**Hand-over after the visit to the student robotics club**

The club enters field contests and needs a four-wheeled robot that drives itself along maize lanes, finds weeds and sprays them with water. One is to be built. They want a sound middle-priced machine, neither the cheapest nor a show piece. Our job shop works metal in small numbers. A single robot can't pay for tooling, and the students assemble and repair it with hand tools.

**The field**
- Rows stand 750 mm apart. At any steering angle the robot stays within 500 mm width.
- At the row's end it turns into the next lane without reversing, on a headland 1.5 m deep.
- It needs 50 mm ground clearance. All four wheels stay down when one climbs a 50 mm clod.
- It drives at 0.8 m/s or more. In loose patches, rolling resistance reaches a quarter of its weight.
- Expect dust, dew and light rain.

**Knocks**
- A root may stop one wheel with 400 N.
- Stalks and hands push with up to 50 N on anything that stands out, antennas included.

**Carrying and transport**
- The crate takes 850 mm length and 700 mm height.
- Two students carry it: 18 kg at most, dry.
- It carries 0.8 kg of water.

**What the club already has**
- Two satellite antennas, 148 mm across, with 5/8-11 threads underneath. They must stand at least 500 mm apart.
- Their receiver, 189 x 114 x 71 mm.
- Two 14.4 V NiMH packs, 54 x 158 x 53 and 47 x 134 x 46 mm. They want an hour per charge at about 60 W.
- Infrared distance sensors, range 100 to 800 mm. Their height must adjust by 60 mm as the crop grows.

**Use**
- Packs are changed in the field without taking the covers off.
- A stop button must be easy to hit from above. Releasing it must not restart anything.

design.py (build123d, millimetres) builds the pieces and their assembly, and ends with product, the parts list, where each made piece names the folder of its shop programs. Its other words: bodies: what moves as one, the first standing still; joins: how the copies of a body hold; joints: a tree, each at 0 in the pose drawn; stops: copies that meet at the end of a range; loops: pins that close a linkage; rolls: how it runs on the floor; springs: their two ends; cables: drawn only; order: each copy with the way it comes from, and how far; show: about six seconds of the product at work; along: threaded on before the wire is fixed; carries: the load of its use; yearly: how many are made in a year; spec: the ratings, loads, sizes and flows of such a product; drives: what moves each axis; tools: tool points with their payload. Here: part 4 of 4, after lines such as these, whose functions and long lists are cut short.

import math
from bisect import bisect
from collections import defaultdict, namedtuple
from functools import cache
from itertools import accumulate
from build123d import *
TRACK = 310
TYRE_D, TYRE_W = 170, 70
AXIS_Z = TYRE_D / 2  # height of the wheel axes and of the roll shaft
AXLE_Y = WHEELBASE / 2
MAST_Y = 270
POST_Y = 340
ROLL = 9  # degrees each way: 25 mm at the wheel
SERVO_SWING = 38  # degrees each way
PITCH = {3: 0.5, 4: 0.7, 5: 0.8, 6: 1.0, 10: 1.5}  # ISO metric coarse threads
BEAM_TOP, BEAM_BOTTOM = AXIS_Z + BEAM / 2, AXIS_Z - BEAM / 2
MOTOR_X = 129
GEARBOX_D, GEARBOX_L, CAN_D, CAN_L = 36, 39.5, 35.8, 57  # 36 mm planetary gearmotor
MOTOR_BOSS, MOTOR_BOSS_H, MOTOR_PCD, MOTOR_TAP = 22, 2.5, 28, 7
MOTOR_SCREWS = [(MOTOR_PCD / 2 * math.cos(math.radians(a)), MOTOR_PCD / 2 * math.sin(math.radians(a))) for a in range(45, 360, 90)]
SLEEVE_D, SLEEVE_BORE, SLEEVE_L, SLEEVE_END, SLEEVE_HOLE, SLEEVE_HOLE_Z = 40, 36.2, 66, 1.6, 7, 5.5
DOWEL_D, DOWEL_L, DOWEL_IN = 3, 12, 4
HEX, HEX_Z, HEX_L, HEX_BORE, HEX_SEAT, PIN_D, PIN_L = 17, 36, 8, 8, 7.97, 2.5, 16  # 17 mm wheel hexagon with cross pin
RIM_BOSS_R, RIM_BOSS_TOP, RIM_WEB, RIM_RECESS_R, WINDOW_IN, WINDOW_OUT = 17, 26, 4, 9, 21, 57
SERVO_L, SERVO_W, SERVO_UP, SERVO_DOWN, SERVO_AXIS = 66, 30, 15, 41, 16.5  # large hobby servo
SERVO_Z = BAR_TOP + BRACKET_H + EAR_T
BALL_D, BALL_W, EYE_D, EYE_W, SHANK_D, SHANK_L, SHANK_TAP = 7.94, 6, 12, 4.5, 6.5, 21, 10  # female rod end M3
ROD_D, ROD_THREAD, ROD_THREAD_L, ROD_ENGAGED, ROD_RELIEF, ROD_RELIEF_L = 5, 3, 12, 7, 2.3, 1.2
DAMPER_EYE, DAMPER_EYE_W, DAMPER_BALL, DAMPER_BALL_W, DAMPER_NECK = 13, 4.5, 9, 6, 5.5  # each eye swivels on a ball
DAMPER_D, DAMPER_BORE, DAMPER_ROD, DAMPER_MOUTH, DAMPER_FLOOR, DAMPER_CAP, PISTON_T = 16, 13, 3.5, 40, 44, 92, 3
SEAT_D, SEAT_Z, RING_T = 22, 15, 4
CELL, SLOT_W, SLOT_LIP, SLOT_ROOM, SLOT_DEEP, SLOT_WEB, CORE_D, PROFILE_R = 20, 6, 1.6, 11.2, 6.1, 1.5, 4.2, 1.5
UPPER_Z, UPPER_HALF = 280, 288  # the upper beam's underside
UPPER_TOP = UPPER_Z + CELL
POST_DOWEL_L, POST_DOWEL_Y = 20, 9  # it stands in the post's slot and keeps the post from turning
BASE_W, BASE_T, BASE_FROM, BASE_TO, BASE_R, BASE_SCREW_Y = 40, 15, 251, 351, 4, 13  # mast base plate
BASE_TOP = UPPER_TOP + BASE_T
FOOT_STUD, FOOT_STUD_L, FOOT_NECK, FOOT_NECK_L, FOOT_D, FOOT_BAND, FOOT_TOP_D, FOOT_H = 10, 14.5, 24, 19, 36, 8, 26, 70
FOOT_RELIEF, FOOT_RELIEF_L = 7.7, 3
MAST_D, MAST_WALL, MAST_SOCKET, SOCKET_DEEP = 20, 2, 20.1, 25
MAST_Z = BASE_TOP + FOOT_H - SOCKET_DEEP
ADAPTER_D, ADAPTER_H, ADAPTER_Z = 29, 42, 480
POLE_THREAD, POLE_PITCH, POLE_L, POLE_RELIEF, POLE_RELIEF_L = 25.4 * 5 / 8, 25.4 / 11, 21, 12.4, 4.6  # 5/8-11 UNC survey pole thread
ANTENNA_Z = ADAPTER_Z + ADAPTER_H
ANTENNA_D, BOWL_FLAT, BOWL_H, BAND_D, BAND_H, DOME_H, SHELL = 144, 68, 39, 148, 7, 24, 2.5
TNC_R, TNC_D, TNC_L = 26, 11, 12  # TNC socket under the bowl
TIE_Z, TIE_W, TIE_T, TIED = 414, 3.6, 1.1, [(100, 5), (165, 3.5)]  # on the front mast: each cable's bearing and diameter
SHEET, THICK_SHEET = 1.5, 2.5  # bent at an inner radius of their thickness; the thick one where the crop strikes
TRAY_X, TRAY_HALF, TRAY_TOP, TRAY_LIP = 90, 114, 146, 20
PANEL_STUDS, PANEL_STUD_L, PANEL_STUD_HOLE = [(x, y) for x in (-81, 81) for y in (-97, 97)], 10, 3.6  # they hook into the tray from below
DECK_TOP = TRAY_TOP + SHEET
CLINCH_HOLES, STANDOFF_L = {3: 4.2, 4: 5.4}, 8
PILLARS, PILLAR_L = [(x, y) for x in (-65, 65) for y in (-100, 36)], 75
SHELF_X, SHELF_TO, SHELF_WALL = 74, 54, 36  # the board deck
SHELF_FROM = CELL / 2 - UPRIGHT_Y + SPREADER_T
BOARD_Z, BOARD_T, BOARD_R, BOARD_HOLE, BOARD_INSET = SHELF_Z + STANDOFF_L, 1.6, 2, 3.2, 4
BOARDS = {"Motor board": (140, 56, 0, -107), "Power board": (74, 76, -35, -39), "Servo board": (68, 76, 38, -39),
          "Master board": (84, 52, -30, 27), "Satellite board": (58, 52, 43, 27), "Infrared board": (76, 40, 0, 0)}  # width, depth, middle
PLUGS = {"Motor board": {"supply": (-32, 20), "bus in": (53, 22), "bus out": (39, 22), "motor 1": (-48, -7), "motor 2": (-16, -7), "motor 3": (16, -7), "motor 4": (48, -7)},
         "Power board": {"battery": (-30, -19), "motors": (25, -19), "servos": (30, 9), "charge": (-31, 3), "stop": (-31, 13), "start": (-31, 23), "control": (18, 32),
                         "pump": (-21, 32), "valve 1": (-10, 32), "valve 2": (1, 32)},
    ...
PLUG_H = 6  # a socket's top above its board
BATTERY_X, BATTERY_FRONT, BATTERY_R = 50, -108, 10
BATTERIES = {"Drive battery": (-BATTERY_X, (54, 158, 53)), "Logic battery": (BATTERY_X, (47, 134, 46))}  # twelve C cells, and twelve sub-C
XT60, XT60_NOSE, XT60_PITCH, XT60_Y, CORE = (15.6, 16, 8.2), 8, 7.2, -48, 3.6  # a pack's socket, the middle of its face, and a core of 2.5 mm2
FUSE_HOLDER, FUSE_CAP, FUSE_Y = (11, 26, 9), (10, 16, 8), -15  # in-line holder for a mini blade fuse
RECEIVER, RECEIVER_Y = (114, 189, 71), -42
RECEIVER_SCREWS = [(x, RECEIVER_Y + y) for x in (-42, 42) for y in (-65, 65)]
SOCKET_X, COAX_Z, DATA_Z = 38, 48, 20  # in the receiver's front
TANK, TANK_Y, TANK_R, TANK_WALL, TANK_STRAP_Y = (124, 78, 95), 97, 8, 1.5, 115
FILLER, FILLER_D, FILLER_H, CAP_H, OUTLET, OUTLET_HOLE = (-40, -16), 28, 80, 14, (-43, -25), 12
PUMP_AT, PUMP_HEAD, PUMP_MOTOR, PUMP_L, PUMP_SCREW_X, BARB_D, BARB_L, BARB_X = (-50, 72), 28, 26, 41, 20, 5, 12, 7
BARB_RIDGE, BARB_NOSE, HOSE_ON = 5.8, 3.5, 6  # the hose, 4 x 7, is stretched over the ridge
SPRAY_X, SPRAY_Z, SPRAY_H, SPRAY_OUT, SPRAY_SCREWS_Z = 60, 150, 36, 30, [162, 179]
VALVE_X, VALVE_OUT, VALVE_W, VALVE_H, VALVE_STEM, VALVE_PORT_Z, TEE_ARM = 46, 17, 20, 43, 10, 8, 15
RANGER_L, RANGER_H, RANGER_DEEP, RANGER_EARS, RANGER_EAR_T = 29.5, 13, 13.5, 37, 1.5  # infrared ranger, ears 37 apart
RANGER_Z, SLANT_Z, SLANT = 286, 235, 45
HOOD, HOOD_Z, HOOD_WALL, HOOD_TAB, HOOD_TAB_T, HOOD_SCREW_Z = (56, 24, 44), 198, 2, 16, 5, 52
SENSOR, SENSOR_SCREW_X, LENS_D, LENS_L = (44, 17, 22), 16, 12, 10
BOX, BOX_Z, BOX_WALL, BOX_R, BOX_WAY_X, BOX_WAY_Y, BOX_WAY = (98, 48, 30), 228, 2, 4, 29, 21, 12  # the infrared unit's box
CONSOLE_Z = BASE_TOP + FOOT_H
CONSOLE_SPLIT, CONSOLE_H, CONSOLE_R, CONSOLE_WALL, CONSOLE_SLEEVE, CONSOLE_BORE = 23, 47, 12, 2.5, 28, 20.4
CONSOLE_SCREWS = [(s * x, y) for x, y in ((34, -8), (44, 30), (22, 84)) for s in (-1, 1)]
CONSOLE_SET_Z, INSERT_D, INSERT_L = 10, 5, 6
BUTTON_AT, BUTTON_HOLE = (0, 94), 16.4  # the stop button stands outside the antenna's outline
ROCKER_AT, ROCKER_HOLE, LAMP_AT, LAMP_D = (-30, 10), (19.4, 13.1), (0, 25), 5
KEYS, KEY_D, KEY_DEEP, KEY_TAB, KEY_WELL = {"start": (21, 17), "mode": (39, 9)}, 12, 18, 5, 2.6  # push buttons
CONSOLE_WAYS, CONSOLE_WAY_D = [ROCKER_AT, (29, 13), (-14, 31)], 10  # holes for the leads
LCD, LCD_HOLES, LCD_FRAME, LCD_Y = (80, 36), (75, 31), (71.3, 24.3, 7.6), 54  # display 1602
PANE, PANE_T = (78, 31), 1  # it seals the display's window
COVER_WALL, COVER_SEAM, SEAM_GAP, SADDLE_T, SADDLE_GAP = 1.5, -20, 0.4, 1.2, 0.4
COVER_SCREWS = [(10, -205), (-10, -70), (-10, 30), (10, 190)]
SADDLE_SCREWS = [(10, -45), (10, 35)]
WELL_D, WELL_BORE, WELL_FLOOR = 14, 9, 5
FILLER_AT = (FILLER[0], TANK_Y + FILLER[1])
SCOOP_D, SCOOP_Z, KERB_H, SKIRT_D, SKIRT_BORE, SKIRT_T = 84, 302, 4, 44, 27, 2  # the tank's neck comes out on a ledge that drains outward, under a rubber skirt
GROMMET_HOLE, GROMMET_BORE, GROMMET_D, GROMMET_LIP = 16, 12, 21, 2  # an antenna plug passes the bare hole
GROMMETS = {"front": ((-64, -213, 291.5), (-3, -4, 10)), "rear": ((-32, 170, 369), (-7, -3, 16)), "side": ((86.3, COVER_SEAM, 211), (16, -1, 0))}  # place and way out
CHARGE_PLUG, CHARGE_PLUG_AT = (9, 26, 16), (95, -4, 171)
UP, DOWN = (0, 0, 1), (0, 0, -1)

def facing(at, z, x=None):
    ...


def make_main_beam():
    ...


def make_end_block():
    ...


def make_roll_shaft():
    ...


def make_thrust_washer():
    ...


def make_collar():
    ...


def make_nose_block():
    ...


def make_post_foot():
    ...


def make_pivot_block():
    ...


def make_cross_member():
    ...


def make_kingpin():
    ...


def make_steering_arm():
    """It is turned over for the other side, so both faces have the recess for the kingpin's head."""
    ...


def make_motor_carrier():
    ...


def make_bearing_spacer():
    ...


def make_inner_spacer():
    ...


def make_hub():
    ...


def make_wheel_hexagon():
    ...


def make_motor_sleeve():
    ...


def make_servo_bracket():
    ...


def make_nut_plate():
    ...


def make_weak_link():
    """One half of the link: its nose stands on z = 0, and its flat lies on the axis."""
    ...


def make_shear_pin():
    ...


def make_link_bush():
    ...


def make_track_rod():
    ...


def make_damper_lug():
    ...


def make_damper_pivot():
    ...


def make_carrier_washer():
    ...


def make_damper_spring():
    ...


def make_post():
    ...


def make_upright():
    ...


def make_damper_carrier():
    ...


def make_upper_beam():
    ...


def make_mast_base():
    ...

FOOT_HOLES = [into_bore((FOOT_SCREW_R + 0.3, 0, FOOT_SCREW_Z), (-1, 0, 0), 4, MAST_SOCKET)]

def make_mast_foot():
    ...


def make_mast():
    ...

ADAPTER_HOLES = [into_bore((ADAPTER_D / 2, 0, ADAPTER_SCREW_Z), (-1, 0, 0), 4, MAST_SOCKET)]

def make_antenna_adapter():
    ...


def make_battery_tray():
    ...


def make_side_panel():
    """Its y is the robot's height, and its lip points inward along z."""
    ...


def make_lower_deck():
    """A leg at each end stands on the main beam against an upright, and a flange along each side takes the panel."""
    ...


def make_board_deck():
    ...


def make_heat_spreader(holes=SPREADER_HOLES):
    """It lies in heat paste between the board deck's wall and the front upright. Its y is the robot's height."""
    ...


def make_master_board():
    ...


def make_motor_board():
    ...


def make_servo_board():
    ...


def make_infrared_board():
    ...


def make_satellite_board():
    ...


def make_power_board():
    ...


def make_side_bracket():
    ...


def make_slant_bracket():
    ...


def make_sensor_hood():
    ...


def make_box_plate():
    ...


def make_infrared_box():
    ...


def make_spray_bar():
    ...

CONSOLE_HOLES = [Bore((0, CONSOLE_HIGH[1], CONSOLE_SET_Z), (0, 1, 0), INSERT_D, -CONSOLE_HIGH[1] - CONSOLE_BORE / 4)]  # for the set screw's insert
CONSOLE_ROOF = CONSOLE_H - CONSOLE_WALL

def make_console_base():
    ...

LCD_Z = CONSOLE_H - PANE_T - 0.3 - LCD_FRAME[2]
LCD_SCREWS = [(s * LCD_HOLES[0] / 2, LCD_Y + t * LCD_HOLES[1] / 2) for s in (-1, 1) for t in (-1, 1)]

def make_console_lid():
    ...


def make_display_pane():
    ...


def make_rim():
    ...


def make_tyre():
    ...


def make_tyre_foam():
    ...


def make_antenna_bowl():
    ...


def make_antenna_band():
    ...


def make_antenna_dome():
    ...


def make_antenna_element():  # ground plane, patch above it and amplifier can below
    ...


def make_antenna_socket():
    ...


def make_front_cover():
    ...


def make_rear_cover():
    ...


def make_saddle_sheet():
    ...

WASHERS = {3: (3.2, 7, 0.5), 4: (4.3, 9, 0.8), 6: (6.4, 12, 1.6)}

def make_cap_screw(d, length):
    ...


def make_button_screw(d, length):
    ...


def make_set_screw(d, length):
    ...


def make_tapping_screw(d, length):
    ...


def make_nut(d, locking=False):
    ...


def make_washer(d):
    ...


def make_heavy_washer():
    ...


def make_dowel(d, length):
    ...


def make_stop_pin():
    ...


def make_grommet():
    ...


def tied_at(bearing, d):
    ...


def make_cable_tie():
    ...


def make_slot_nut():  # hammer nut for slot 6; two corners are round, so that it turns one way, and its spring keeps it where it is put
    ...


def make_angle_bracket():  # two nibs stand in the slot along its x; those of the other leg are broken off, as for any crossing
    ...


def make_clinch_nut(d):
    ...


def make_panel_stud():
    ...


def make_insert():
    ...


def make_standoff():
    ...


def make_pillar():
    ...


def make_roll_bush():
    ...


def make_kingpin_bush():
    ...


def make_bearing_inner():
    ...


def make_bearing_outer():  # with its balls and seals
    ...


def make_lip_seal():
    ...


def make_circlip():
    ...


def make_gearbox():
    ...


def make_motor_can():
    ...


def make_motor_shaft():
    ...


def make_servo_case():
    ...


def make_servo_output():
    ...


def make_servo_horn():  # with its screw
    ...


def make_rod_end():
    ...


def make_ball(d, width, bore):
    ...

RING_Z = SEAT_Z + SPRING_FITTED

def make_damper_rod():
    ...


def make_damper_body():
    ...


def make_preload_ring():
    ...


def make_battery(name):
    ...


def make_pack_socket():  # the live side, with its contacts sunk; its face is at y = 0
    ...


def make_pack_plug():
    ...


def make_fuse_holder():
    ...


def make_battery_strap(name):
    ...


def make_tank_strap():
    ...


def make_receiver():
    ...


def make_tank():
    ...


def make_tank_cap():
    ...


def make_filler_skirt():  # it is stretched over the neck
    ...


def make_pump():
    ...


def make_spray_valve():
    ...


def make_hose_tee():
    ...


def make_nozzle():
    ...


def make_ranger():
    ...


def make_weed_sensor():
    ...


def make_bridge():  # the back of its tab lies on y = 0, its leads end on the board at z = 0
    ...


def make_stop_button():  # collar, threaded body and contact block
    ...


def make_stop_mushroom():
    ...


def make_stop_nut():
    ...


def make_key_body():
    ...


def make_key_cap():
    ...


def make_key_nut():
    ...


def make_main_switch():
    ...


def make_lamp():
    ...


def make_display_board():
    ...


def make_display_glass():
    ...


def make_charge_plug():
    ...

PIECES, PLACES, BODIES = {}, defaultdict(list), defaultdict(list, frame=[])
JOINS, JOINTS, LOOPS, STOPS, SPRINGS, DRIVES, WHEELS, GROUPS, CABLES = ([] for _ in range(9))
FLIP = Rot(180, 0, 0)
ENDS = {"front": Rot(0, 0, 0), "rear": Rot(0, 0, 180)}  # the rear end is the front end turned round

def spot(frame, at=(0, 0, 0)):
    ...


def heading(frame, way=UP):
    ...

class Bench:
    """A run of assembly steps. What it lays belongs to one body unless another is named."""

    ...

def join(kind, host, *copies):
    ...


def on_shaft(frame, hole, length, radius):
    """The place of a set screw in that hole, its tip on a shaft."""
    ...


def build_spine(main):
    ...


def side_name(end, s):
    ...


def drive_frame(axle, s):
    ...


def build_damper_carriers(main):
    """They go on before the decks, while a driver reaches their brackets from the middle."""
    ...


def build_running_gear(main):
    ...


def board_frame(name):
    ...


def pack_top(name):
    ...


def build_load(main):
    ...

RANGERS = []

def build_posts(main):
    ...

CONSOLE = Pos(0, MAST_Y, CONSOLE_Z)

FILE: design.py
def build_console():
    lid, top = Bench("console lid"), CONSOLE * Pos(0, 0, CONSOLE_H)
    shell = lid.put("Console lid", CONSOLE)
    lid.unit([("Stop button", top * Pos(*BUTTON_AT), None), ("Stop mushroom", top * Pos(*BUTTON_AT), None)], list(UP), 40)
    lid.put("Stop nut", top * Pos(*BUTTON_AT, -CONSOLE_WALL) * FLIP, 35)
    for at in KEYS.values():
        lid.unit([("Push button", top * Pos(*at), None), ("Push button cap", top * Pos(*at), None)], list(UP), 30)
        lid.put("Push button nut", top * Pos(*at, -CONSOLE_WALL) * FLIP, 25)
    join("glue", shell, lid.put("Display pane", top * Pos(0, LCD_Y, -PANE_T), 5))  # clear silicone all round
    join("snap", shell, lid.put("Main switch", top * Pos(*ROCKER_AT), 22))
    join("glue", shell, lid.put("Lamp", top * Pos(*LAMP_AT, -CONSOLE_WALL - 1), 25, DOWN))
    lid.unit([(piece, CONSOLE * Pos(0, LCD_Y, LCD_Z), None) for piece in ("Display", "Display glass")], list(DOWN), 30)
    lid.screws("Tapping", 2.2, 6.5, [CONSOLE * Pos(x, y, LCD_Z - BOARD_T) * FLIP for x, y in LCD_SCREWS])
    console = Bench("console")
    base = console.put("Console base", CONSOLE)
    join("press", base, console.put("Insert", on_shaft(CONSOLE, CONSOLE_HOLES[0], INSERT_L, CONSOLE_BORE / 2 + 0.4), 12))  # knurled, and melted in
    console.fit(lid, list(UP), 45)
    console.screws("Tapping", 2.9, 9.5, [top * Pos(x, y) for x, y in CONSOLE_SCREWS])
    return console

def build_top(main):
    on_beam = lambda places: [Pos(x, y, UPPER_TOP) * Rot(0, 0, 90) for x, y in places]
    for turn in ENDS.values():
        foot, mast = turn * Pos(0, -MAST_Y, BASE_TOP) * Rot(0, 0, 180), turn * Pos(0, -MAST_Y, MAST_Z)
        main.put("Mast foot", foot, 20)
        main.put("Mast", mast, SOCKET_DEEP + 5)
        main.screws("Set", 4, 5, [on_shaft(foot, FOOT_HOLES[0], 5, MAST_D / 2)])
    main.slot_nuts(on_beam(COVER_SCREWS + SADDLE_SCREWS))
    front = main.put("Front cover", Pos(), 220)
    rear = main.put("Rear cover", Pos(), 230)
    main.screws("Button", 4, 10, [place * Pos(0, 0, WELL_FLOOR) for place in on_beam(COVER_SCREWS)], travel=90)
    for name, place in GROMMETS.items():
        join("snap", front if name == "front" else rear, main.put("Grommet", facing(*place), COVER_WALL + 2 * GROMMET_LIP))
    join("press", "Tank-1", main.put("Filler skirt", Pos(*FILLER_AT, SCOOP_Z + KERB_H), 25))
    main.put("Tank cap", Pos(*FILLER_AT, DECK_TOP + TANK[2] + FILLER_H), 20)
    main.put("Saddle sheet", Pos(), 160)
    main.screws("Button", 4, 10, [place * Pos(0, 0, WELL_FLOOR) for place in on_beam(SADDLE_SCREWS)], travel=50)
    main.fit(build_console(), list(UP), 125)
    main.screws("Set", 4, 6, [on_shaft(CONSOLE, CONSOLE_HOLES[0], 6, MAST_D / 2)])
    for end in ENDS:
        y = -MAST_Y if end == "front" else MAST_Y
        adapter, antenna = Pos(0, y, ADAPTER_Z) * Rot(0, 0, 180), Pos(0, y, ANTENNA_Z) * Rot(0, 0, SOCKET_TURN[end])
        main.put("Antenna adapter", adapter, SOCKET_DEEP + 5)
        main.screws("Set", 4, 4, [on_shaft(adapter, ADAPTER_HOLES[0], 4, MAST_D / 2)])
        parts = [("Antenna bowl", (0, 0, 0)), ("Antenna socket", (TNC_R, 0, 0)), ("Antenna band", (0, 0, BOWL_H)), ("Antenna element", (0, 0, BOWL_H + 2)), ("Antenna dome", (0, 0, BOWL_H + BAND_H))]
        main.unit([(piece, antenna * Pos(*at), None) for piece, at in parts], list(UP), POLE_L + 30)
    join("tie", "Mast-1", main.put("Cable tie", Pos(0, -MAST_Y, TIE_Z), in_place="tied"))
    main.put("Charge plug", Pos(*CHARGE_PLUG_AT), 20, (1, 0, 0))  # it hangs on its leads


SOCKET_TURN = {"front": 35, "rear": 150}


def build_wheels(main):
    for end, turn in ENDS.items():
        for s in (-1, 1):
            body, drive = f"{side_name(end, s)} wheel", drive_frame(turn * Pos(0, -AXLE_Y, 0), s)
            wheel, centre = Bench(body, body), drive * Pos(0, 0, TRACK / 2 - MOTOR_X)
            rim = wheel.put("Rim", centre)
            tyre, _ = wheel.unit([("Tyre", centre, None), ("Tyre foam", centre, None)], heading(centre), TYRE_W + 5)
            join("glue", rim, tyre)
            main.fit(wheel, heading(centre), TYRE_W + 5)
            face = drive * Pos(0, 0, HEX_Z + HEX_L + RIM_WEB)
            main.put("Washer M6", face, 20, body=body)
            main.put("Locknut M6", face * Pos(0, 0, WASHERS[6][2]), 20, body=body)
            WHEELS.append([body, tyre])


MAIN = Bench("robot")
for stage in (build_spine, build_damper_carriers, build_load, build_running_gear, build_posts, build_top, build_wheels):
    stage(MAIN)


# ================================================================ cables and hoses
BLACK, RED, GREY, PALE, HOSE = "black rubber", "red plastic", "grey plastic", "#d8ccc4 plastic", "#c8d4d0 plastic"
RISER_Y, SIDE_GAP_X = SHELF_FROM - 10, SHELF_X + 4.5  # leads come up in front of the board deck, or beside it
LANES = [257, 263, 269, 275]  # heights at which they cross the boards
POLES = {1: RED, -1: BLACK}


def lead(d, finish, *way, bend=0):
    """A cable along corners (x, y, z), or (x, y, z, body) off the frame. Each corner is rounded to the given radius, or to 3.5 diameters, as far as there is room."""
    points, bodies = [Vector(*p[:3]) for p in way], [(*p, "frame")[3] for p in way]
    legs = [b - a for a, b in zip(points, points[1:])]
    ways = [leg.normalized() for leg in legs]
    halves = [0, *(math.tan(math.radians(a.get_angle(b)) / 2) for a, b in zip(ways, ways[1:])), 0]
    radii = [leg.length / (a + b + 1e-9) for leg, a, b in zip(legs, halves, halves[1:])]
    cuts = [0, *(half * min(bend or 3.5 * d, a, b) for half, a, b in zip(halves[1:], radii, radii[1:])), 0]
    through = []
    for k, along in enumerate(ways):
        ends = [(bodies[k], points[k] + along * cuts[k]), (bodies[k + 1], points[k + 1] - along * cuts[k + 1])]
        for body, at in ends[:1 + ((ends[1][1] - ends[0][1]).length > 0.5)]:
            through.append([body, [round(v, 2) for v in at], [round(v, 4) for v in along]])
    CABLES.append({"d": d, "finish": finish, "through": through})


def socket(board, plug):
    return spot(board_frame(f"{board} board"), (*PLUGS[f"{board} board"][plug], BOARD_T + PLUG_H))


def down_to(board, plug, lane):
    """The last two corners of a lead that drops from a lane into its socket."""
    x, y, z = socket(board, plug)
    return (x, y, lane), (x, y, z)


def jumper(d, finish, start, end):
    lane = socket(*start)[2] + 3.5 * d
    lead(d, finish, *down_to(*start, lane)[::-1], *down_to(*end, lane))


def through(grommet, out, along=0):
    """Two corners of a lead on its way in through a grommet, so far along the robot from its middle."""
    at, way = (Vector(v) for v in GROMMETS[grommet])
    return [tuple(at + (0, along, 0) + way.normalized() * k) for k in out]


def on_mast(cable):
    """Three points of a lead on its way up through the tie."""
    x, y = tied_at(*TIED[cable])
    return [(x, y - MAST_Y, TIE_Z + k) for k in (-12, 0, 12)]


def wire_drives():
    # Motor and servo leads lie loose, with slack for full lock and roll; their corners on the frame are where they lie at rest
    for end, t in (("front", -1), ("rear", 1)):
        for s in (-1, 1):
            body, x = f"{side_name(end, -s * t)} kingpin", s * (MOTOR_X - GEARBOX_L - SLEEVE_L + SLEEVE_HOLE_Z + 0.5)
            start = [(x, t * (AXLE_Y - 12), AXIS_Z, body), (x, t * 188, AXIS_Z, body)]
            if end == "front":
                way = [(s * 34, -160, 62), (s * 34, -118, 70), (s * 48, -122, 118), (s * 54, RISER_Y, 140), (s * 54, RISER_Y, LANES[1])]
            else:
                way = [(s * 46, 156, 60), (s * 32, 122, 72), (s * 34, 146, 132), (s * 30, 90, 132), (s * 30, -110, 132), (s * 61, RISER_Y - 1, 140), (s * 61, RISER_Y - 1, LANES[2]), (s * 40, -128, LANES[2])]
            lead(3.5, BLACK, *start, *way, *down_to("Motor", {(-1, -1): "motor 1", (1, -1): "motor 2", (1, 1): "motor 3", (-1, 1): "motor 4"}[t, s], way[-1][2]))
        axle, z = f"{end} axle", SERVO_Z + SERVO_DOWN - 6
        lead(2.5, RED, (t * SERVO_AXIS, t * AXLE_Y, z, axle), (t * 30, t * AXLE_Y, z, axle), (t * 34, t * 196, z - 22), (t * 28, t * 150, z + 12), (t * 42, t * 146, LANES[3]), *([(62, 104, LANES[3] - 2), (66, 4, LANES[3] - 2)] if t > 0 else [(-26, -130, LANES[3]), (30, -100, LANES[3] - 2)]),
             *down_to("Servo", f"servo {1 if t < 0 else 2}", LANES[3] - 2))
    for pole, finish in POLES.items():
        (ax, ay, z), (bx, by, _), off = socket("Power", "motors"), socket("Motor", "supply"), pole * XT60_PITCH / 2
        lead(CORE, finish, (ax, ay + off, z), (ax, ay + off, LANES[2] + 2 * pole), (bx + off, by, LANES[2] + 2 * pole), (bx + off, by, z))
    jumper(3.5, RED, ("Power", "servos"), ("Servo", "supply"))


def wire_supply():
    for name, (x, (_, length, height)) in BATTERIES.items():  # from each pack to its socket, the plus core by way of the fuse
        s, back, z = math.copysign(1, x), BATTERY_FRONT + length, BEAM_BOTTOM + height + XT60[2] / 2
        d, cups = CORE if name == "Drive battery" else 2, XT60_Y + XT60[1] - XT60_NOSE
        for pole, finish in POLES.items():
            at = x + s * pole * XT60_PITCH / 2
            lead(d, finish, (at, back, z - 23), (at, back + 12, z - 23), (at, back + 12, z), (at, FUSE_Y + FUSE_HOLDER[1] / 2 if pole > 0 else cups, z))
            if pole > 0:
                lead(d, finish, (at, FUSE_Y - FUSE_HOLDER[1] / 2, z), (at, cups, z))
    plug_end = XT60_Y - XT60[1]
    (x, _, z), (bx, by, bz) = spot(pack_top("Drive battery"), (0, 0, XT60[2] / 2)), socket("Power", "battery")
    for pole, finish in POLES.items():
        at, riser, y = x - pole * XT60_PITCH / 2, -68.5 - 2 * pole, by + pole * XT60_PITCH / 2
        lead(CORE, finish, (at, plug_end, z), (at, -92, z), (riser, -124, z), (riser, RISER_Y, z + 6), (riser, RISER_Y, LANES[2] + 2 * pole), (bx, y, LANES[2] + 2 * pole), (bx, y, bz))
    (px, _, pz), outside, (x, y, z), way_z = spot(pack_top("Logic battery"), (0, 0, XT60[2] / 2)), TRAY_X + 3, CHARGE_PLUG_AT, GROMMETS["side"][0][2]
    lead(3, PALE, (px, plug_end, pz), (px, -95, pz), (66, -126, pz), (outside, -122, 150), (outside + 6, COVER_SEAM - 5, way_z - 1), (SIDE_GAP_X, COVER_SEAM - 2, way_z),
         (SIDE_GAP_X, COVER_SEAM - 2, LANES[1]), (30, -30, LANES[1]), *down_to("Master", "battery", LANES[1]))
    for board, across, lane in (("Power", 1, LANES[2]), ("Master", 3.5, LANES[0] - 6)):
        lead(2, PALE, (x, y + across - 2.5, z + CHARGE_PLUG[2] / 2 - 2), (x, y + across - 2.5, z + 18), (x, COVER_SEAM + across - 0.5, way_z), (SIDE_GAP_X, COVER_SEAM + across, way_z),
             (SIDE_GAP_X, COVER_SEAM + across + 1, lane), *down_to(board, "charge", lane))
    jumper(3, GREY, ("Master", "control"), ("Power", "control"))


def wire_console():
    below = CONSOLE_Z - 15
    (sx, sy), (bx, by), (dx, dy) = ((x, MAST_Y + y) for x, y in CONSOLE_WAYS)
    inside, tabs = lambda x, y, z: (x, MAST_Y + y, CONSOLE_Z + z), CONSOLE_H - KEY_DEEP - KEY_TAB + 2
    lead(2.5, RED, (sx, sy, CONSOLE_Z + CONSOLE_H - 15), (sx, sy, below), (-34, sy - 6, LANES[0]), (-34, 140, LANES[0]), (-62, 104, LANES[0]), (-62, 64, LANES[0]), *down_to("Master", "switch", LANES[0]))
    starts = {"stop": [inside(*BUTTON_AT, CONSOLE_H - 32), inside(14, 72, 12), inside(30, 40, 12), (bx + 1.5, by, CONSOLE_Z + 12)], "start": [inside(*KEYS["start"], tabs), inside(*KEYS["start"], 16), (bx - 1.5, by, CONSOLE_Z + 6)]}
    for plug, way in starts.items():
        x = way[-1][0]
        lead(2.5, RED, *way, (x, by, below), (x + 4, by - 6, LANES[0]), (x + 4, 130, LANES[0]), (x - 20, 100, LANES[2]), *down_to("Power", plug, LANES[2]))
    lead(5, BLACK, (dx, dy, CONSOLE_Z + LCD_Z - BOARD_T), (dx, dy, below), (-27, dy - 6, 325), (-27, dy - 12, LANES[0] - 3), (-26, 130, LANES[0] - 3), (-16, 102, LANES[0]), (-18, 70, LANES[0]),
         *down_to("Master", "display", LANES[0]))
    pads = CONSOLE_WAYS[2][1] + 7  # lamp and mode key are wired to the display's pads, and share its lead
    lead(1.5, RED, inside(*LAMP_AT, CONSOLE_ROOF - 4), inside(*LAMP_AT, LCD_Z - 10), inside(0, pads, LCD_Z - 10), inside(0, pads, LCD_Z - BOARD_T))
    lead(1.5, RED, inside(*KEYS["mode"], tabs), inside(*KEYS["mode"], 18), inside(30, pads, 18), inside(30, pads, LCD_Z - BOARD_T))


def wire_sensors():
    for start, end in (("Master", "Satellite"), ("Satellite", "Servo"), ("Servo", "Motor")):
        jumper(2.5, GREY, (start, "bus out"), (end, "bus in"))
    x, y, z = socket("Infrared", "bus in")
    lead(2.5, GREY, *down_to("Motor", "bus out", LANES[3])[::-1], (27, -170, LANES[3]), (x, -215, z), (x, y, z))
    rise, under, beside, drip = BOX_WAY_Y - UPPER_HALF, RANGER_Z - 28, BOX[0] / 2 + 4, BOX_Z - BOX[1] / 2 - 14  # each lead hangs in a loop below the box
    for seat in RANGERS:
        x, y, z = spot(seat, (0, -RANGER_H / 2 - 5, 3.8))
        s, slot = math.copysign(1, x), (math.copysign(CELL - 3.5, x), UPPER_Z + CELL / 2)
        if y > 0:  # forward in the upper beam's side slot; the left one's spare length is looped beside the mast
            loop = [(24, -270, slot[1]), (24, -307, 303), (25, -307, 329), (27, -278, 329), (29, -278, 298)] if s > 0 else [(s * 26, rise, slot[1])]
            rank, way = 0, [(x, y, under), (s * 22, y - 24, under), (slot[0], UPPER_HALF + 14, slot[1]), (slot[0], -252, slot[1]), *loop, (s * beside, rise + 2, under), (s * beside, rise + 2, drip)]
        elif z > SLANT_Z and s > 0:  # down past the hood's corner
            rank, way = 1, [(x, y, under + 6), (27, -360, under), (31, -370, 238), (31, -373, drip), (30, -320, drip - 4)]
        elif z > SLANT_Z:
            rank, way = 1, [(x, y, under + 4), (s * 24, y + 20, under + 6), (s * beside, rise - 4, under + 4), (s * beside, rise - 4, drip)]
        else:
            rank, way = 2, [spot(seat, (0, -18.3, 3.8)), spot(seat, (0, -17.5, 24)), spot(seat, (0, drip - SLANT_Z, 20))]
        px, py, pz = socket("Infrared", f"ranger {3 - rank if s > 0 else 4 + rank}")
        up = s * (BOX_WAY_X + 3.5 * (rank - 1))
        lead(2, BLACK, (x, y, z), *way, (up, rise, drip), (up, rise, pz + 4 * rank - 1), (px, rise, pz + 4 * rank - 1), (px, py, pz), bend=13)
    y, z = -POST_Y - CELL / 2 - HOOD[1] / 2, HOOD_Z + HOOD[2] - 7
    lead(3.5, BLACK, (-SENSOR[0] / 2, y, z), (-62, y, z), (-99, y + 5, 272), (-103, -346, 325), (-36, -314, 318), (-23, -284, 352), *on_mast(1), (-14, -232, 460), (-22, -135, 482), (-32, -24, 443), (-39, 24, 378),
         (-44, -26, 326), (-52, -120, 326), *through("front", (30, -17), 2.8), (-60, -140, LANES[3] + 3), *down_to("Master", "sensor", LANES[3] + 3), bend=120)


def wire_receiver():
    face, top = RECEIVER_Y - RECEIVER[1] / 2 - TNC_L, ANTENNA_Z - 2 * TNC_L
    coax = lambda s: [(s * SOCKET_X, face - 42, DECK_TOP + COAX_Z), (s * SOCKET_X, face, DECK_TOP + COAX_Z)]
    (fx, fy, _), (rx, ry, _) = (spot(place) for place in PLACES["Antenna socket"])
    lead(5, BLACK, (fx, fy, top), (fx, fy, 458), *on_mast(0)[::-1], *through("front", (40, -26), -2.2), (SOCKET_X, face - 52, 270), *coax(1), bend=40)
    lead(5, BLACK, (rx, ry, top), (rx, ry, 470), (-30, 215, 486), (-40, 156, 445), *through("rear", (28, -18)), (-27, 172, 286), (-23, 110, 286), (-23, 50, 286), (-27, face - 42, 286), *coax(-1), bend=40)
    for s, board, plug in ((-1, "Master", "receiver"), (1, "Satellite", "serial")):
        z = DECK_TOP + DATA_Z
        lead(3, GREY, (s * SOCKET_X, face, z), (s * SOCKET_X, face - 16, z), (s * 48, face - 6, z + 42), (s * 47, RISER_Y - 5, LANES[3] - 2), (s * 44, -40, LANES[3] + 5), *down_to(board, plug, LANES[3] + 5))


def wire_sprayer():
    y, z, top = POST_Y + CELL / 2 + VALVE_OUT, SPRAY_Z + SHEET + VALVE_PORT_Z, BEAM_BOTTOM + SHEET + PUMP_HEAD + BARB_L
    for s, plug, turn in ((-1, "valve 1", (-10, 104, 249)), (1, "valve 2", (20, 118, LANES[3]))):
        lead(2, RED, (s * VALVE_X, y, SPRAY_Z + SHEET + VALVE_H), (s * VALVE_X, y, 228), (s * 33, 290, 249), (s * 31, 140, 249), turn, *down_to("Power", plug, turn[2]))
        lead(7, HOSE, (s * (TEE_ARM - HOSE_ON), y, z), (s * (VALVE_X - VALVE_W / 2 - BARB_L + HOSE_ON), y, z))
    x, middle = PUMP_AT[0] - 8, BEAM_BOTTOM + SHEET + PUMP_HEAD / 2
    lead(2.5, RED, (x, PUMP_AT[1] + PUMP_L, middle), (x, 126, middle), (-66, 146, 150), (-66, 146, LANES[1]), (-72, 60, LANES[1]), *down_to("Power", "pump", LANES[1]))
    lead(7, HOSE, (OUTLET[0], PUMP_AT[1], DECK_TOP - BARB_L + HOSE_ON), (OUTLET[0], PUMP_AT[1], top - HOSE_ON))
    x = PUMP_AT[0] - BARB_X
    lead(7, HOSE, (x, PUMP_AT[1], top - HOSE_ON), (x, PUMP_AT[1], 134), (-50, 152, 134), (-44, 152, 213), (-32, 215, 213), (-33, 262, 213), (-46, y - 8, 213), (0, y, 213), (0, y, z + TEE_ARM - HOSE_ON))


# Rails, and what hangs on them:
# - Drive, 14.4 V, about 4 A on soil, 11 A at rated torque, 25 A at peak: drive pack, 30 A fuse at the pack, XT60 plugs and cores of 2.5 mm2; on the power board a soft-start transistor and a 30 A relay in series.
#   The start button pulls the relay in, which then holds itself; the transistor comes on after it and goes off before it. The stop button, or the master's watchdog, opens both.
#   Releasing the stop button starts nothing: only the start button does. The master sees the rail fall, and sets all speeds to zero before it allows a start.
#   The dropped relay lays a resistor across the rail, which brakes the motors through the bridges' diodes. The master reads the rail before, between and behind both switches, and so finds one that has stuck.
#   Start and stop buttons: a twin lead each, behind fuses of 0.5 and 2 A. The 12 V motors, pump and valves are pulsed to 12 V at most. The motor and servo boards make their own 5 V from this rail.
#   - Four wheel motors, 2 A each at rated torque: one LMD18200 each on the motor board; a twin lead of 0.5 mm2 each. A comparator holds each to 4 A, which is 3 N m.
#     The controller reads each current, evens out speed by it, and cuts a wheel back to 2 A after 0.2 s at the limit or when the pack sags to 12 V. They have no encoders.
#   - Pump, 0.5 A, which runs only while a valve is open, and two valves, 0.2 A each: 2 A fuse, and one transistor and diode each on the power board; a twin lead each.
#   - Two servo rails, 6 V, 5 A each: 7.5 A fuse on the power board, two step-down converters on the servo board. One steering servo on each, 4 A at stall; a three-way lead each.
# - Logic, 14.4 V, 1 A at most: logic pack, 3 A fuse at the pack, 2 A fuse on the master board, main switch in the console. It feeds the receiver, 0.3 A, which feeds both antennas through their coaxial cables.
#   The master reads both packs, warns on the display at 13 V, and drops the relay when one stays under 12 V.
#   - 5 V, 1 A: converter on the master board. A four-way bus lead runs on to the satellite, servo, motor and infrared boards.
#   - Six rangers, 30 mA each: analogue inputs of the infrared board; a three-way lead each.
#   - Weed sensor, 40 mA: its own bus lead to the master. Display, lamp and mode key, 25 mA: a thirteen-way lead to the master. Receiver's data: RS-232 lead to the satellite board.
# - Charging: the white plug at the side reaches each pack through a fuse of its own.
for wire in (wire_drives, wire_supply, wire_console, wire_sensors, wire_receiver, wire_sprayer):
    wire()


# ================================================================ what the pieces are
ALU, ALU_SHEET, ALU_PROFILE, STAINLESS = "aluminium 6061-T6", "aluminium 5052-H32", "aluminium 6063-T6", "stainless steel 303"
DARK, GREEN = "#202826 plastic", "green"


def made(material, finish, *names):
    for name in names:
        PIECES[name] = {"folder": name.lower().replace(" ", "_"), "material": material, "finish": finish}


def bought(title, *parts):
    """One unit as it is sold: its parts are (name, material, finish, grams, threads...)."""
    for name, material, finish, grams, *threads in parts:
        PIECES[name] = {"bought": title, "material": material, "finish": finish, "grams": grams, **({"threads": threads} if threads else {})}


def thread(d, start, end, male=False, pitch=None):
    return {"male": male, "d": d, "pitch": pitch or PITCH[d], "from": list(start), "to": list(end)}


made(ALU, "aluminium", "End block", "Collar", "Nose block", "Post foot", "Pivot block", "Cross member", "Steering arm", "Motor carrier", "Bearing spacer", "Wheel hexagon",
     "Inner spacer", "Weak link", "Damper lug", "Damper pivot", "Heat spreader", "Mast base", "Mast foot", "Mast")
made(ALU, "black anodised", "Antenna adapter")
made(ALU_PROFILE, "aluminium", "Main beam", "Servo bracket", "Post", "Damper carrier", "Upper beam")
made(ALU_PROFILE, "black anodised", "Upright")
made(ALU_SHEET, "aluminium", "Battery tray", "Side panel", "Lower deck", "Board deck", "Side bracket", "Slant bracket", "Box plate", "Spray bar")
made("stainless steel 420", "stainless steel", "Roll shaft")  # from quenched and tempered bar, for a blow on one wheel
made(STAINLESS, "stainless steel", "Carrier washer", "Kingpin", "Hub", "Track rod", "Link bush", "Nut plate")
made("stainless steel 304", "blackened steel", "Damper spring")
made("acetal (POM)", "white plastic", "Thrust washer", "Shear pin")
made("PA12", "white plastic", "Rim", "Console lid")
made("PA12", "black plastic", "Motor sleeve")
made("PA12", DARK, "Front cover", "Rear cover")
made("PA12", "#ea5246 plastic", "Saddle sheet")
made("PA12", "#e8931e plastic", "Sensor hood")
made("PA12", "#8a908c plastic", "Infrared box")
made("PA12", "#5a2028 plastic", "Console base")
made("acrylic", "clear", "Display pane")
made("FR4", GREEN, *BOARDS)
PIECES["Mast base"]["threads"] = [thread(FOOT_STUD, (0, 0, BASE_T), (0, 0, 0))]
PIECES["Mast foot"]["threads"] = [thread(FOOT_STUD, (0, 0, -FOOT_RELIEF_L), (0, 0, -FOOT_STUD_L), True)]

for name, title in {"Nut M3": "ISO4032 M3", "Locknut M3": "ISO10511 M3", "Locknut M6": "ISO7040 M6", "Washer M3": "ISO7089 M3", "Washer M4": "ISO7089 M4",
                    "Washer M6": "ISO7089 M6", "Cross pin": f"ISO2338 {PIN_D}x{PIN_L}", "Arm dowel": f"ISO2338 {DOWEL_D}x{DOWEL_L}",
                    "Post dowel": f"ISO2338 {SLOT_W}x{POST_DOWEL_L}", "Panel stud": f"STUD M3x{PANEL_STUD_L}", "Clinch nut M4": "CLINCH M4",
                    "Clinch nut": "CLINCH M3", "Standoff": f"STANDOFF M3x{STANDOFF_L}", "Bearing inner ring": "BEARING 6801", "Bearing outer ring": "BEARING 6801"}.items():
    PIECES[name] = {"bought": title, "finish": "stainless steel"}
PIECES["Insert"] = {"bought": f"INSERT M4x{INSERT_L}", "finish": "brass"}
bought("heavy washer DIN 7349 M5, A2", ("Heavy washer", "stainless steel 304", "stainless steel", 2.4))
bought("grooved pin 4 x 16, round head, steel, ISO 8746", ("Stop pin", "mild steel", "zinc steel", 2))
bought("rubber grommet for a 16 mm hole, 16 x 12, 1.5 mm panel", ("Grommet", "rubber", "black rubber", 1.4))
PIECES["Grommet"]["flexible"] = True
bought("nylon tie 3.6 wide, closed round a tube and two cables", ("Cable tie", "pa6", "black plastic", 0.5))
bought("hammer nut with spring for profile 20, slot 6, M4, steel", ("Slot nut", "mild steel", "zinc steel", 1.2, thread(4, (0, 0, 1.3), (0, 0, -3.1))))
bought("die-cast angle bracket for profile 20, slot 6, 18 x 18 x 18, for M4", ("Angle bracket", "aluminium A380", "aluminium", 6))
bought("hexagon standoff M4 x 75, female-female, aluminium", ("Pillar", ALU, "aluminium", 8, thread(4, (0, 0, 0), (0, 0, 10)), thread(4, (0, 0, PILLAR_L), (0, 0, PILLAR_L - 10))))
bought("flanged sintered bush 12 x 18 x 12, flange 24 x 3", ("Roll bush", "sintered bronze SINT-A50, oil-soaked", "bronze, brass-coloured", 15))
bought("flanged plain bush 10 x 12 x 7, flange 18, plastic", ("Kingpin bush", "filled pa6 with solid lubricant", "dark grey plastic", 0.6))
bought("rotary shaft seal 12 x 19 x 5, type A, nbr", ("Lip seal", "rubber", "black rubber", 2))
bought("shaft circlip DIN 471 12 x 1, groove 11.5 x 1.1", ("Circlip", "spring steel", "blackened spring steel", 0.5))
bought("planetary gear motor 36 mm, 12 V, 110 rpm, 1.5 N m", ("Gearbox", "steel and zinc", "blackened steel", 182, *[thread(3, (x, y, 0), (x, y, -MOTOR_TAP)) for x, y in MOTOR_SCREWS]),
       ("Motor", "zinc steel", "grey zinc steel", 215), ("Motor shaft", "steel C45", "steel", 11))
bought("hobby servo large 150 g, 66 x 30, 6 V, 2.4 N m, with long arm", ("Servo case", "pa6, glass-filled", "black plastic", 149), ("Servo output", "brass", "brass", 3), ("Servo horn", "pa6, glass-filled", "black plastic", 5))
bought("model-car ball joint M3, slim neck, with steel ball", ("Rod end", "zinc steel", "zinc steel", 4.5, thread(3, (SHANK_L, 0, 0), (SHANK_L - SHANK_TAP, 0, 0))), ("Rod end ball", "bearing steel", "chrome", 1.5))
bought("model-car oil damper, 86 to 115 mm between eyes", ("Damper body", ALU, "dark grey anodised", 20, thread(DAMPER_D, (0, 0, DAMPER_CAP - 3), (0, 0, RING_Z - 8), True, 1)), ("Damper rod", "hardened steel", "chrome", 9),
       ("Damper ball", "bearing steel", "chrome", 2))
bought("model-car damper preload ring M16 x 1", ("Preload ring", ALU, "black anodised", 2, thread(DAMPER_D, (0, 0, RING_T), (0, 0, 0), pitch=1)))
bought("model-truck block tyre 170 x 70 with foam insert", ("Tyre", "rubber NR", "black rubber", 230), ("Tyre foam", "foam", "dark grey foam", 18))
bought("GNSS antenna L1 with amplifier, 5 V 30 mA, 5/8-11 foot, TNC socket, IP67", ("Antenna bowl", "ASA", "white plastic", 110, thread(POLE_THREAD, (0, 0, 0), (0, 0, POLE_L + 2), pitch=POLE_PITCH)),
       ("Antenna band", "TPU", "#1c2c58 plastic", 28), ("Antenna dome", "ASA", "white plastic", 55), ("Antenna element", "FR4 and ceramic", GREEN, 130), ("Antenna socket", "brass", "black plastic", 20))
bought("two-antenna GNSS heading receiver, 9 to 36 V, 4 W, RS-232", ("Receiver", ALU, "dark grey paint", 860, *[thread(4, (x, y - RECEIVER_Y, 0), (x, y - RECEIVER_Y, 8)) for x, y in RECEIVER_SCREWS]))
bought("NiMH battery pack 14.4 V 4.5 Ah, twelve C cells, with thermal fuse", ("Drive battery", "NiMH cells in shrink sleeve", "#2a3c30 plastic", 1000))
bought("NiMH battery pack 14.4 V 3 Ah, twelve sub-C cells, with thermal fuse", ("Logic battery", "NiMH cells in shrink sleeve", "#2a3c30 plastic", 680))
bought("XT60 socket, 30 A, 60 A peak", ("Pack socket", "pa6 and brass", "yellow plastic", 3.5))
bought("XT60 plug, 30 A, 60 A peak", ("Pack plug", "pa6 and brass", "yellow plastic", 3.5))
bought("in-line holder with mini blade fuse, 32 V 30 A", ("Drive fuse", "PVC and brass", "black plastic", 7))
bought("in-line holder with mini blade fuse, 32 V 3 A", ("Logic fuse", "PVC and brass", "black plastic", 7))
bought("hook-and-loop strap 20 x 280", ("Drive battery strap", "fabric", "black fabric", 4))
bought("hook-and-loop strap 20 x 250", ("Logic battery strap", "fabric", "black fabric", 4))
bought("hook-and-loop strap 20 x 500", ("Tank strap", "fabric", "black fabric", 8))
bought("water tank 0.8 l with long filler neck and outlet barb", ("Tank", "HDPE", "white plastic", 85, thread(FILLER_D, (*FILLER, TANK[2] + FILLER_H), (*FILLER, TANK[2] + FILLER_H - CAP_H + 1), True, 3)))
bought("vented screw cap 28 mm", ("Tank cap", "PP", "black plastic", 5, thread(FILLER_D, (0, 0, 2 - CAP_H), (0, 0, 0), pitch=3)))
bought("flat rubber washer 27 x 44 x 2, EPDM", ("Filler skirt", "rubber EPDM", "black rubber", 2.5))
bought("diaphragm water pump 12 V 5 W, 1 l/min, 1.5 bar", ("Pump", "PA6 and steel", "black plastic", 70))
bought("solenoid water valve 2/2, 12 V 2 W, closed at rest", ("Spray valve", "PA6 and copper", "black plastic", 40, thread(VALVE_STEM, (0, 0, 0), (0, 0, -10), True, 1)))
bought("barbed tee for hose of 4 mm bore", ("Hose tee", "PP", "white plastic", 0.5))
bought("flat-fan nozzle cap M10 x 1, 0.3 l/min", ("Nozzle", "acetal (POM)", "#2f6b3a plastic", 2, thread(VALVE_STEM, (0, 0, 0), (0, 0, -9), pitch=1)))
bought("infrared ranger GP2Y0A21, 100 to 800 mm, 5 V 30 mA", ("Infrared ranger", "ABS", "black plastic", 3.6))
bought("colour sensor with lens and I2C, 5 V 40 mA", ("Weed sensor", "ABS", "black plastic", 22, *[thread(3, (s * SENSOR_SCREW_X, 0, 0), (s * SENSOR_SCREW_X, 0, -6)) for s in (-1, 1)]))
bought("H-bridge LMD18200T, 55 V 3 A, 6 A peak", ("H-bridge", "epoxy and copper", "black plastic", 5))
bought("latching mushroom stop switch 16 mm, 1 NC, 24 V 3 A", ("Stop button", "pa6", "black plastic", 10, thread(16, (0, 0, -0.5), (0, 0, -9.5), True, 1)), ("Stop mushroom", "pa6", "red plastic", 6))
bought("panel nut M16 x 1", ("Stop nut", "pa6", "grey plastic", 1.5, thread(16, (0, 0, 0), (0, 0, 4), pitch=1)))
bought("sealed momentary switch 12 mm, 1 NO, 24 V 2 A", ("Push button", "stainless steel 304", "stainless steel", 5, thread(KEY_D, (0, 0, -0.5), (0, 0, -12), True, 0.75)),
       ("Push button cap", "stainless steel 304", "stainless steel", 0.8))
bought("panel nut M12 x 0.75", ("Push button nut", "brass", "nickel", 1.1, thread(KEY_D, (0, 0, 0), (0, 0, 3), pitch=0.75)))
bought("rocker switch 21 x 15, snap-in, 24 V 6 A", ("Main switch", "pa6", "red plastic", 4))
bought("LED 5 mm, red and green, 2 V 10 mA", ("Lamp", "epoxy", "red plastic", 0.3))
bought("character LCD module 1602, 16 x 2, 80 x 36, 5 V", ("Display", "glass-filled epoxy board", "black", 30), ("Display glass", "glass", "#7f9a50 plastic", 1.5))
bought("three-way charging plug, 15 A", ("Charge plug", "pa6", "white plastic", 5))


def placed(piece, shape):
    return [place * shape for place in PLACES[piece]]


if __name__ == "__main__":
    assembly = Compound(children=[
        *placed("Main beam", make_main_beam()),  # Main beam
        *placed("Upright", make_upright()),  # Upright
        *placed("Cap screw M5x16", make_cap_screw(5, 16)),  # Cap screw M5x16
        *placed("End block", make_end_block()),  # End block
        *placed("Roll shaft", make_roll_shaft()),  # Roll shaft
        *placed("Button screw M5x12", make_button_screw(5, 12)),  # Button screw M5x12
        *placed("Set screw M5x12", make_set_screw(5, 12)),  # Set screw M5x12
        *placed("Thrust washer", make_thrust_washer()),  # Thrust washer
        *placed("Pivot block", make_pivot_block()),  # Pivot block
        *placed("Roll bush", make_roll_bush()),  # Roll bush
        *placed("Cross member", make_cross_member()),  # Cross member
        *placed("Kingpin bush", make_kingpin_bush()),  # Kingpin bush
        *placed("Gearbox", make_gearbox()),  # Gearbox
        *placed("Motor", make_motor_can()),  # Motor
        *placed("Motor shaft", make_motor_shaft()),  # Motor shaft
        *placed("Motor sleeve", make_motor_sleeve()),  # Motor sleeve
        *placed("Hub", make_hub()),  # Hub
        *placed("Set screw M4x5", make_set_screw(4, 5)),  # Set screw M4x5
        *placed("Motor carrier", make_motor_carrier()),  # Motor carrier
        *placed("Bearing outer ring", make_bearing_outer()),  # Bearing outer ring
        *placed("Bearing inner ring", make_bearing_inner()),  # Bearing inner ring
        *placed("Bearing spacer", make_bearing_spacer()),  # Bearing spacer
        *placed("Inner spacer", make_inner_spacer()),  # Inner spacer
        *placed("Cap screw M3x35", make_cap_screw(3, 35)),  # Cap screw M3x35
        *placed("Circlip", make_circlip()),  # Circlip
        *placed("Lip seal", make_lip_seal()),  # Lip seal
        *placed("Wheel hexagon", make_wheel_hexagon()),  # Wheel hexagon
        *placed("Cross pin", make_dowel(PIN_D, PIN_L)),  # Cross pin
        *placed("Arm dowel", make_dowel(DOWEL_D, DOWEL_L)),  # Arm dowel
        *placed("Steering arm", make_steering_arm()),  # Steering arm
        *placed("Button screw M4x16", make_button_screw(4, 16)),  # Button screw M4x16
        *placed("Stop pin", make_stop_pin()),  # Stop pin
        *placed("Kingpin", make_kingpin()),  # Kingpin
        *placed("Damper lug", make_damper_lug()),  # Damper lug
        *placed("Button screw M3x10", make_button_screw(3, 10)),  # Button screw M3x10
        *placed("Servo bracket", make_servo_bracket()),  # Servo bracket
        *placed("Button screw M4x12", make_button_screw(4, 12)),  # Button screw M4x12
        *placed("Track rod", make_track_rod()),  # Track rod
        *placed("Nut M3", make_nut(3)),  # Nut M3
        *placed("Rod end", make_rod_end()),  # Rod end
        *placed("Rod end ball", make_ball(BALL_D, BALL_W, ROD_THREAD)),  # Rod end ball
        *placed("Cap screw M3x12", make_cap_screw(3, 12)),  # Cap screw M3x12
        *placed("Link bush", make_link_bush()),  # Link bush
        *placed("Servo case", make_servo_case()),  # Servo case
        *placed("Servo output", make_servo_output()),  # Servo output
        *placed("Servo horn", make_servo_horn()),  # Servo horn
        *placed("Weak link", make_weak_link()),  # Weak link
        *placed("Shear pin", make_shear_pin()),  # Shear pin
        *placed("Washer M3", make_washer(3)),  # Washer M3
        *placed("Locknut M3", make_nut(3, locking=True)),  # Locknut M3
        *placed("Nut plate", make_nut_plate()),  # Nut plate
        *placed("Button screw M3x20", make_button_screw(3, 20)),  # Button screw M3x20
        *placed("Collar", make_collar()),  # Collar
        *placed("Set screw M5x6", make_set_screw(5, 6)),  # Set screw M5x6
        *placed("Slot nut", make_slot_nut()),  # Slot nut
        *placed("Damper carrier", make_damper_carrier()),  # Damper carrier
        *placed("Angle bracket", make_angle_bracket()),  # Angle bracket
        *placed("Carrier washer", make_carrier_washer()),  # Carrier washer
        *placed("Button screw M4x30", make_button_screw(4, 30)),  # Button screw M4x30
        *placed("Damper rod", make_damper_rod()),  # Damper rod
        *placed("Damper body", make_damper_body()),  # Damper body
        *placed("Damper ball", make_ball(DAMPER_BALL, DAMPER_BALL_W, 4)),  # Damper ball
        *placed("Damper spring", make_damper_spring()),  # Damper spring
        *placed("Preload ring", make_preload_ring()),  # Preload ring
        *placed("Damper pivot", make_damper_pivot()),  # Damper pivot
        *placed("Washer M4", make_washer(4)),  # Washer M4
        *placed("Button screw M4x25", make_button_screw(4, 25)),  # Button screw M4x25
        *placed("Battery tray", make_battery_tray()),  # Battery tray

        *placed("Clinch nut", make_clinch_nut(3)),  # Clinch nut
        *placed("Clinch nut M4", make_clinch_nut(4)),  # Clinch nut M4
        *placed("Pump", make_pump()),  # Pump
        *placed("Button screw M3x8", make_button_screw(3, 8)),  # Button screw M3x8
        *placed("Cap screw M3x8", make_cap_screw(3, 8)),  # Cap screw M3x8
        *placed("Lower deck", make_lower_deck()),  # Lower deck
        *placed("Receiver", make_receiver()),  # Receiver
        *placed("Pillar", make_pillar()),  # Pillar
        *placed("Button screw M4x8", make_button_screw(4, 8)),  # Button screw M4x8
        *placed("Tank", make_tank()),  # Tank
        *placed("Tank cap", make_tank_cap()),  # Tank cap
        *placed("Filler skirt", make_filler_skirt()),  # Filler skirt
        *placed("Tank strap", make_tank_strap()),  # Tank strap
        *placed("Button screw M4x6", make_button_screw(4, 6)),  # Button screw M4x6
        *placed("Drive battery", make_battery("Drive battery")),  # Drive battery
        *placed("Drive fuse", make_fuse_holder()),  # Drive fuse
        *placed("Pack socket", make_pack_socket()),  # Pack socket
        *placed("Pack plug", make_pack_plug()),  # Pack plug
        *placed("Drive battery strap", make_battery_strap("Drive battery")),  # Drive battery strap
        *placed("Side panel", make_side_panel()),  # Side panel
        *placed("Panel stud", make_panel_stud()),  # Panel stud
        *placed("Logic battery", make_battery("Logic battery")),  # Logic battery
        *placed("Logic fuse", make_fuse_holder()),  # Logic fuse
        *placed("Logic battery strap", make_battery_strap("Logic battery")),  # Logic battery strap
        *placed("Button screw M3x6", make_button_screw(3, 6)),  # Button screw M3x6
        *placed("Board deck", make_board_deck()),  # Board deck
        *placed("Heat spreader", make_heat_spreader()),  # Heat spreader
        *placed("Standoff", make_standoff()),  # Standoff
        *placed("Motor board", make_motor_board()),  # Motor board
        *placed("H-bridge", make_bridge()),  # H-bridge
        *placed("Power board", make_power_board()),  # Power board
        *placed("Servo board", make_servo_board()),  # Servo board
        *placed("Master board", make_master_board()),  # Master board
        *placed("Satellite board", make_satellite_board()),  # Satellite board
        *placed("Upper beam", make_upper_beam()),  # Upper beam
        *placed("Heavy washer", make_heavy_washer()),  # Heavy washer
        *placed("Button screw M5x30", make_button_screw(5, 30)),  # Button screw M5x30
        *placed("Box plate", make_box_plate()),  # Box plate
        *placed("Infrared board", make_infrared_board()),  # Infrared board
        *placed("Infrared box", make_infrared_box()),  # Infrared box
        *placed("Tapping screw 2.9x9.5", make_tapping_screw(2.9, 9.5)),  # Tapping screw 2.9x9.5
        *placed("Nose block", make_nose_block()),  # Nose block
        *placed("Post foot", make_post_foot()),  # Post foot
        *placed("Post dowel", make_dowel(SLOT_W, POST_DOWEL_L)),  # Post dowel
        *placed("Button screw M5x20", make_button_screw(5, 20)),  # Button screw M5x20
        *placed("Post", make_post()),  # Post
        *placed("Button screw M5x25", make_button_screw(5, 25)),  # Button screw M5x25
        *placed("Mast base", make_mast_base()),  # Mast base
        *placed("Button screw M4x20", make_button_screw(4, 20)),  # Button screw M4x20
        *placed("Side bracket", make_side_bracket()),  # Side bracket
        *placed("Infrared ranger", make_ranger()),  # Infrared ranger
        *placed("Slant bracket", make_slant_bracket()),  # Slant bracket
        *placed("Sensor hood", make_sensor_hood()),  # Sensor hood
        *placed("Weed sensor", make_weed_sensor()),  # Weed sensor
        *placed("Button screw M4x10", make_button_screw(4, 10)),  # Button screw M4x10
        *placed("Spray bar", make_spray_bar()),  # Spray bar
        *placed("Spray valve", make_spray_valve()),  # Spray valve
        *placed("Nozzle", make_nozzle()),  # Nozzle
        *placed("Hose tee", make_hose_tee()),  # Hose tee
        *placed("Mast foot", make_mast_foot()),  # Mast foot
        *placed("Mast", make_mast()),  # Mast
        *placed("Front cover", make_front_cover()),  # Front cover
        *placed("Rear cover", make_rear_cover()),  # Rear cover
        *placed("Grommet", make_grommet()),  # Grommet
        *placed("Saddle sheet", make_saddle_sheet()),  # Saddle sheet
        *placed("Console lid", make_console_lid()),  # Console lid
        *placed("Stop button", make_stop_button()),  # Stop button
        *placed("Stop mushroom", make_stop_mushroom()),  # Stop mushroom
        *placed("Stop nut", make_stop_nut()),  # Stop nut
        *placed("Push button", make_key_body()),  # Push button
        *placed("Push button cap", make_key_cap()),  # Push button cap
        *placed("Push button nut", make_key_nut()),  # Push button nut
        *placed("Main switch", make_main_switch()),  # Main switch
        *placed("Lamp", make_lamp()),  # Lamp
        *placed("Display", make_display_board()),  # Display
        *placed("Display glass", make_display_glass()),  # Display glass
        *placed("Display pane", make_display_pane()),  # Display pane
        *placed("Tapping screw 2.2x6.5", make_tapping_screw(2.2, 6.5)),  # Tapping screw 2.2x6.5
        *placed("Console base", make_console_base()),  # Console base
        *placed("Insert", make_insert()),  # Insert
        *placed("Set screw M4x6", make_set_screw(4, 6)),  # Set screw M4x6
        *placed("Antenna adapter", make_antenna_adapter()),  # Antenna adapter
        *placed("Set screw M4x4", make_set_screw(4, 4)),  # Set screw M4x4
        *placed("Antenna bowl", make_antenna_bowl()),  # Antenna bowl
        *placed("Antenna socket", make_antenna_socket()),  # Antenna socket
        *placed("Antenna band", make_antenna_band()),  # Antenna band
        *placed("Antenna element", make_antenna_element()),  # Antenna element
        *placed("Antenna dome", make_antenna_dome()),  # Antenna dome
        *placed("Cable tie", make_cable_tie()),  # Cable tie
        *placed("Charge plug", make_charge_plug()),  # Charge plug
        *placed("Rim", make_rim()),  # Rim
        *placed("Tyre", make_tyre()),  # Tyre
        *placed("Tyre foam", make_tyre_foam()),  # Tyre foam
        *placed("Washer M6", make_washer(6)),  # Washer M6
        *placed("Locknut M6", make_nut(6, locking=True)),  # Locknut M6
    ])

product = {
    "name": "Maize-row field robot with two satellite antennas",
    "yearly": 1,
    "pieces": PIECES,
    "bodies": dict(BODIES),
    "joins": JOINS,
    "joints": JOINTS,
    "loops": LOOPS,
    "stops": STOPS,
    "springs": SPRINGS,
    "drives": DRIVES,
    "rolls": {"along": [0, -1, 0], "wheels": WHEELS},
    "cables": CABLES,
    "order": GROUPS + MAIN.steps,
    "tools": [{"on": "Tank-1", "at": [0, TANK_Y, DECK_TOP + TANK[2] / 2], "payload_kg": 0.8}],
    "carries": [{"on": ["Tank-1"], "newtons": 8}],
    "show": [{"move": {"roll": 450}, "seconds": 1.5},
             {"move": {"roll": 600, "front steering": 12, "rear steering": -12, "front axle": 3, "rear axle": -3}, "seconds": 0.8},
             {"move": {"roll": 750, "front steering": SERVO_SWING, "rear steering": -SERVO_SWING, "front axle": 0, "rear axle": 0}, "seconds": 1},
             {"move": {"roll": 900, "front steering": -SERVO_SWING, "rear steering": SERVO_SWING}, "seconds": 1.4},
             {"move": {"roll": 1050, "front steering": 0, "rear steering": 0, "front axle": -ROLL + 2, "rear axle": ROLL - 2}, "seconds": 0.9},
             {"move": {"roll": 1300, "front axle": 0, "rear axle": 0}, "seconds": 0.9}],
    "spec": {"grams": 13000, "size": [380, None, 592], "volts": 14.4, "watts": 60, "run_hours": 1},
}
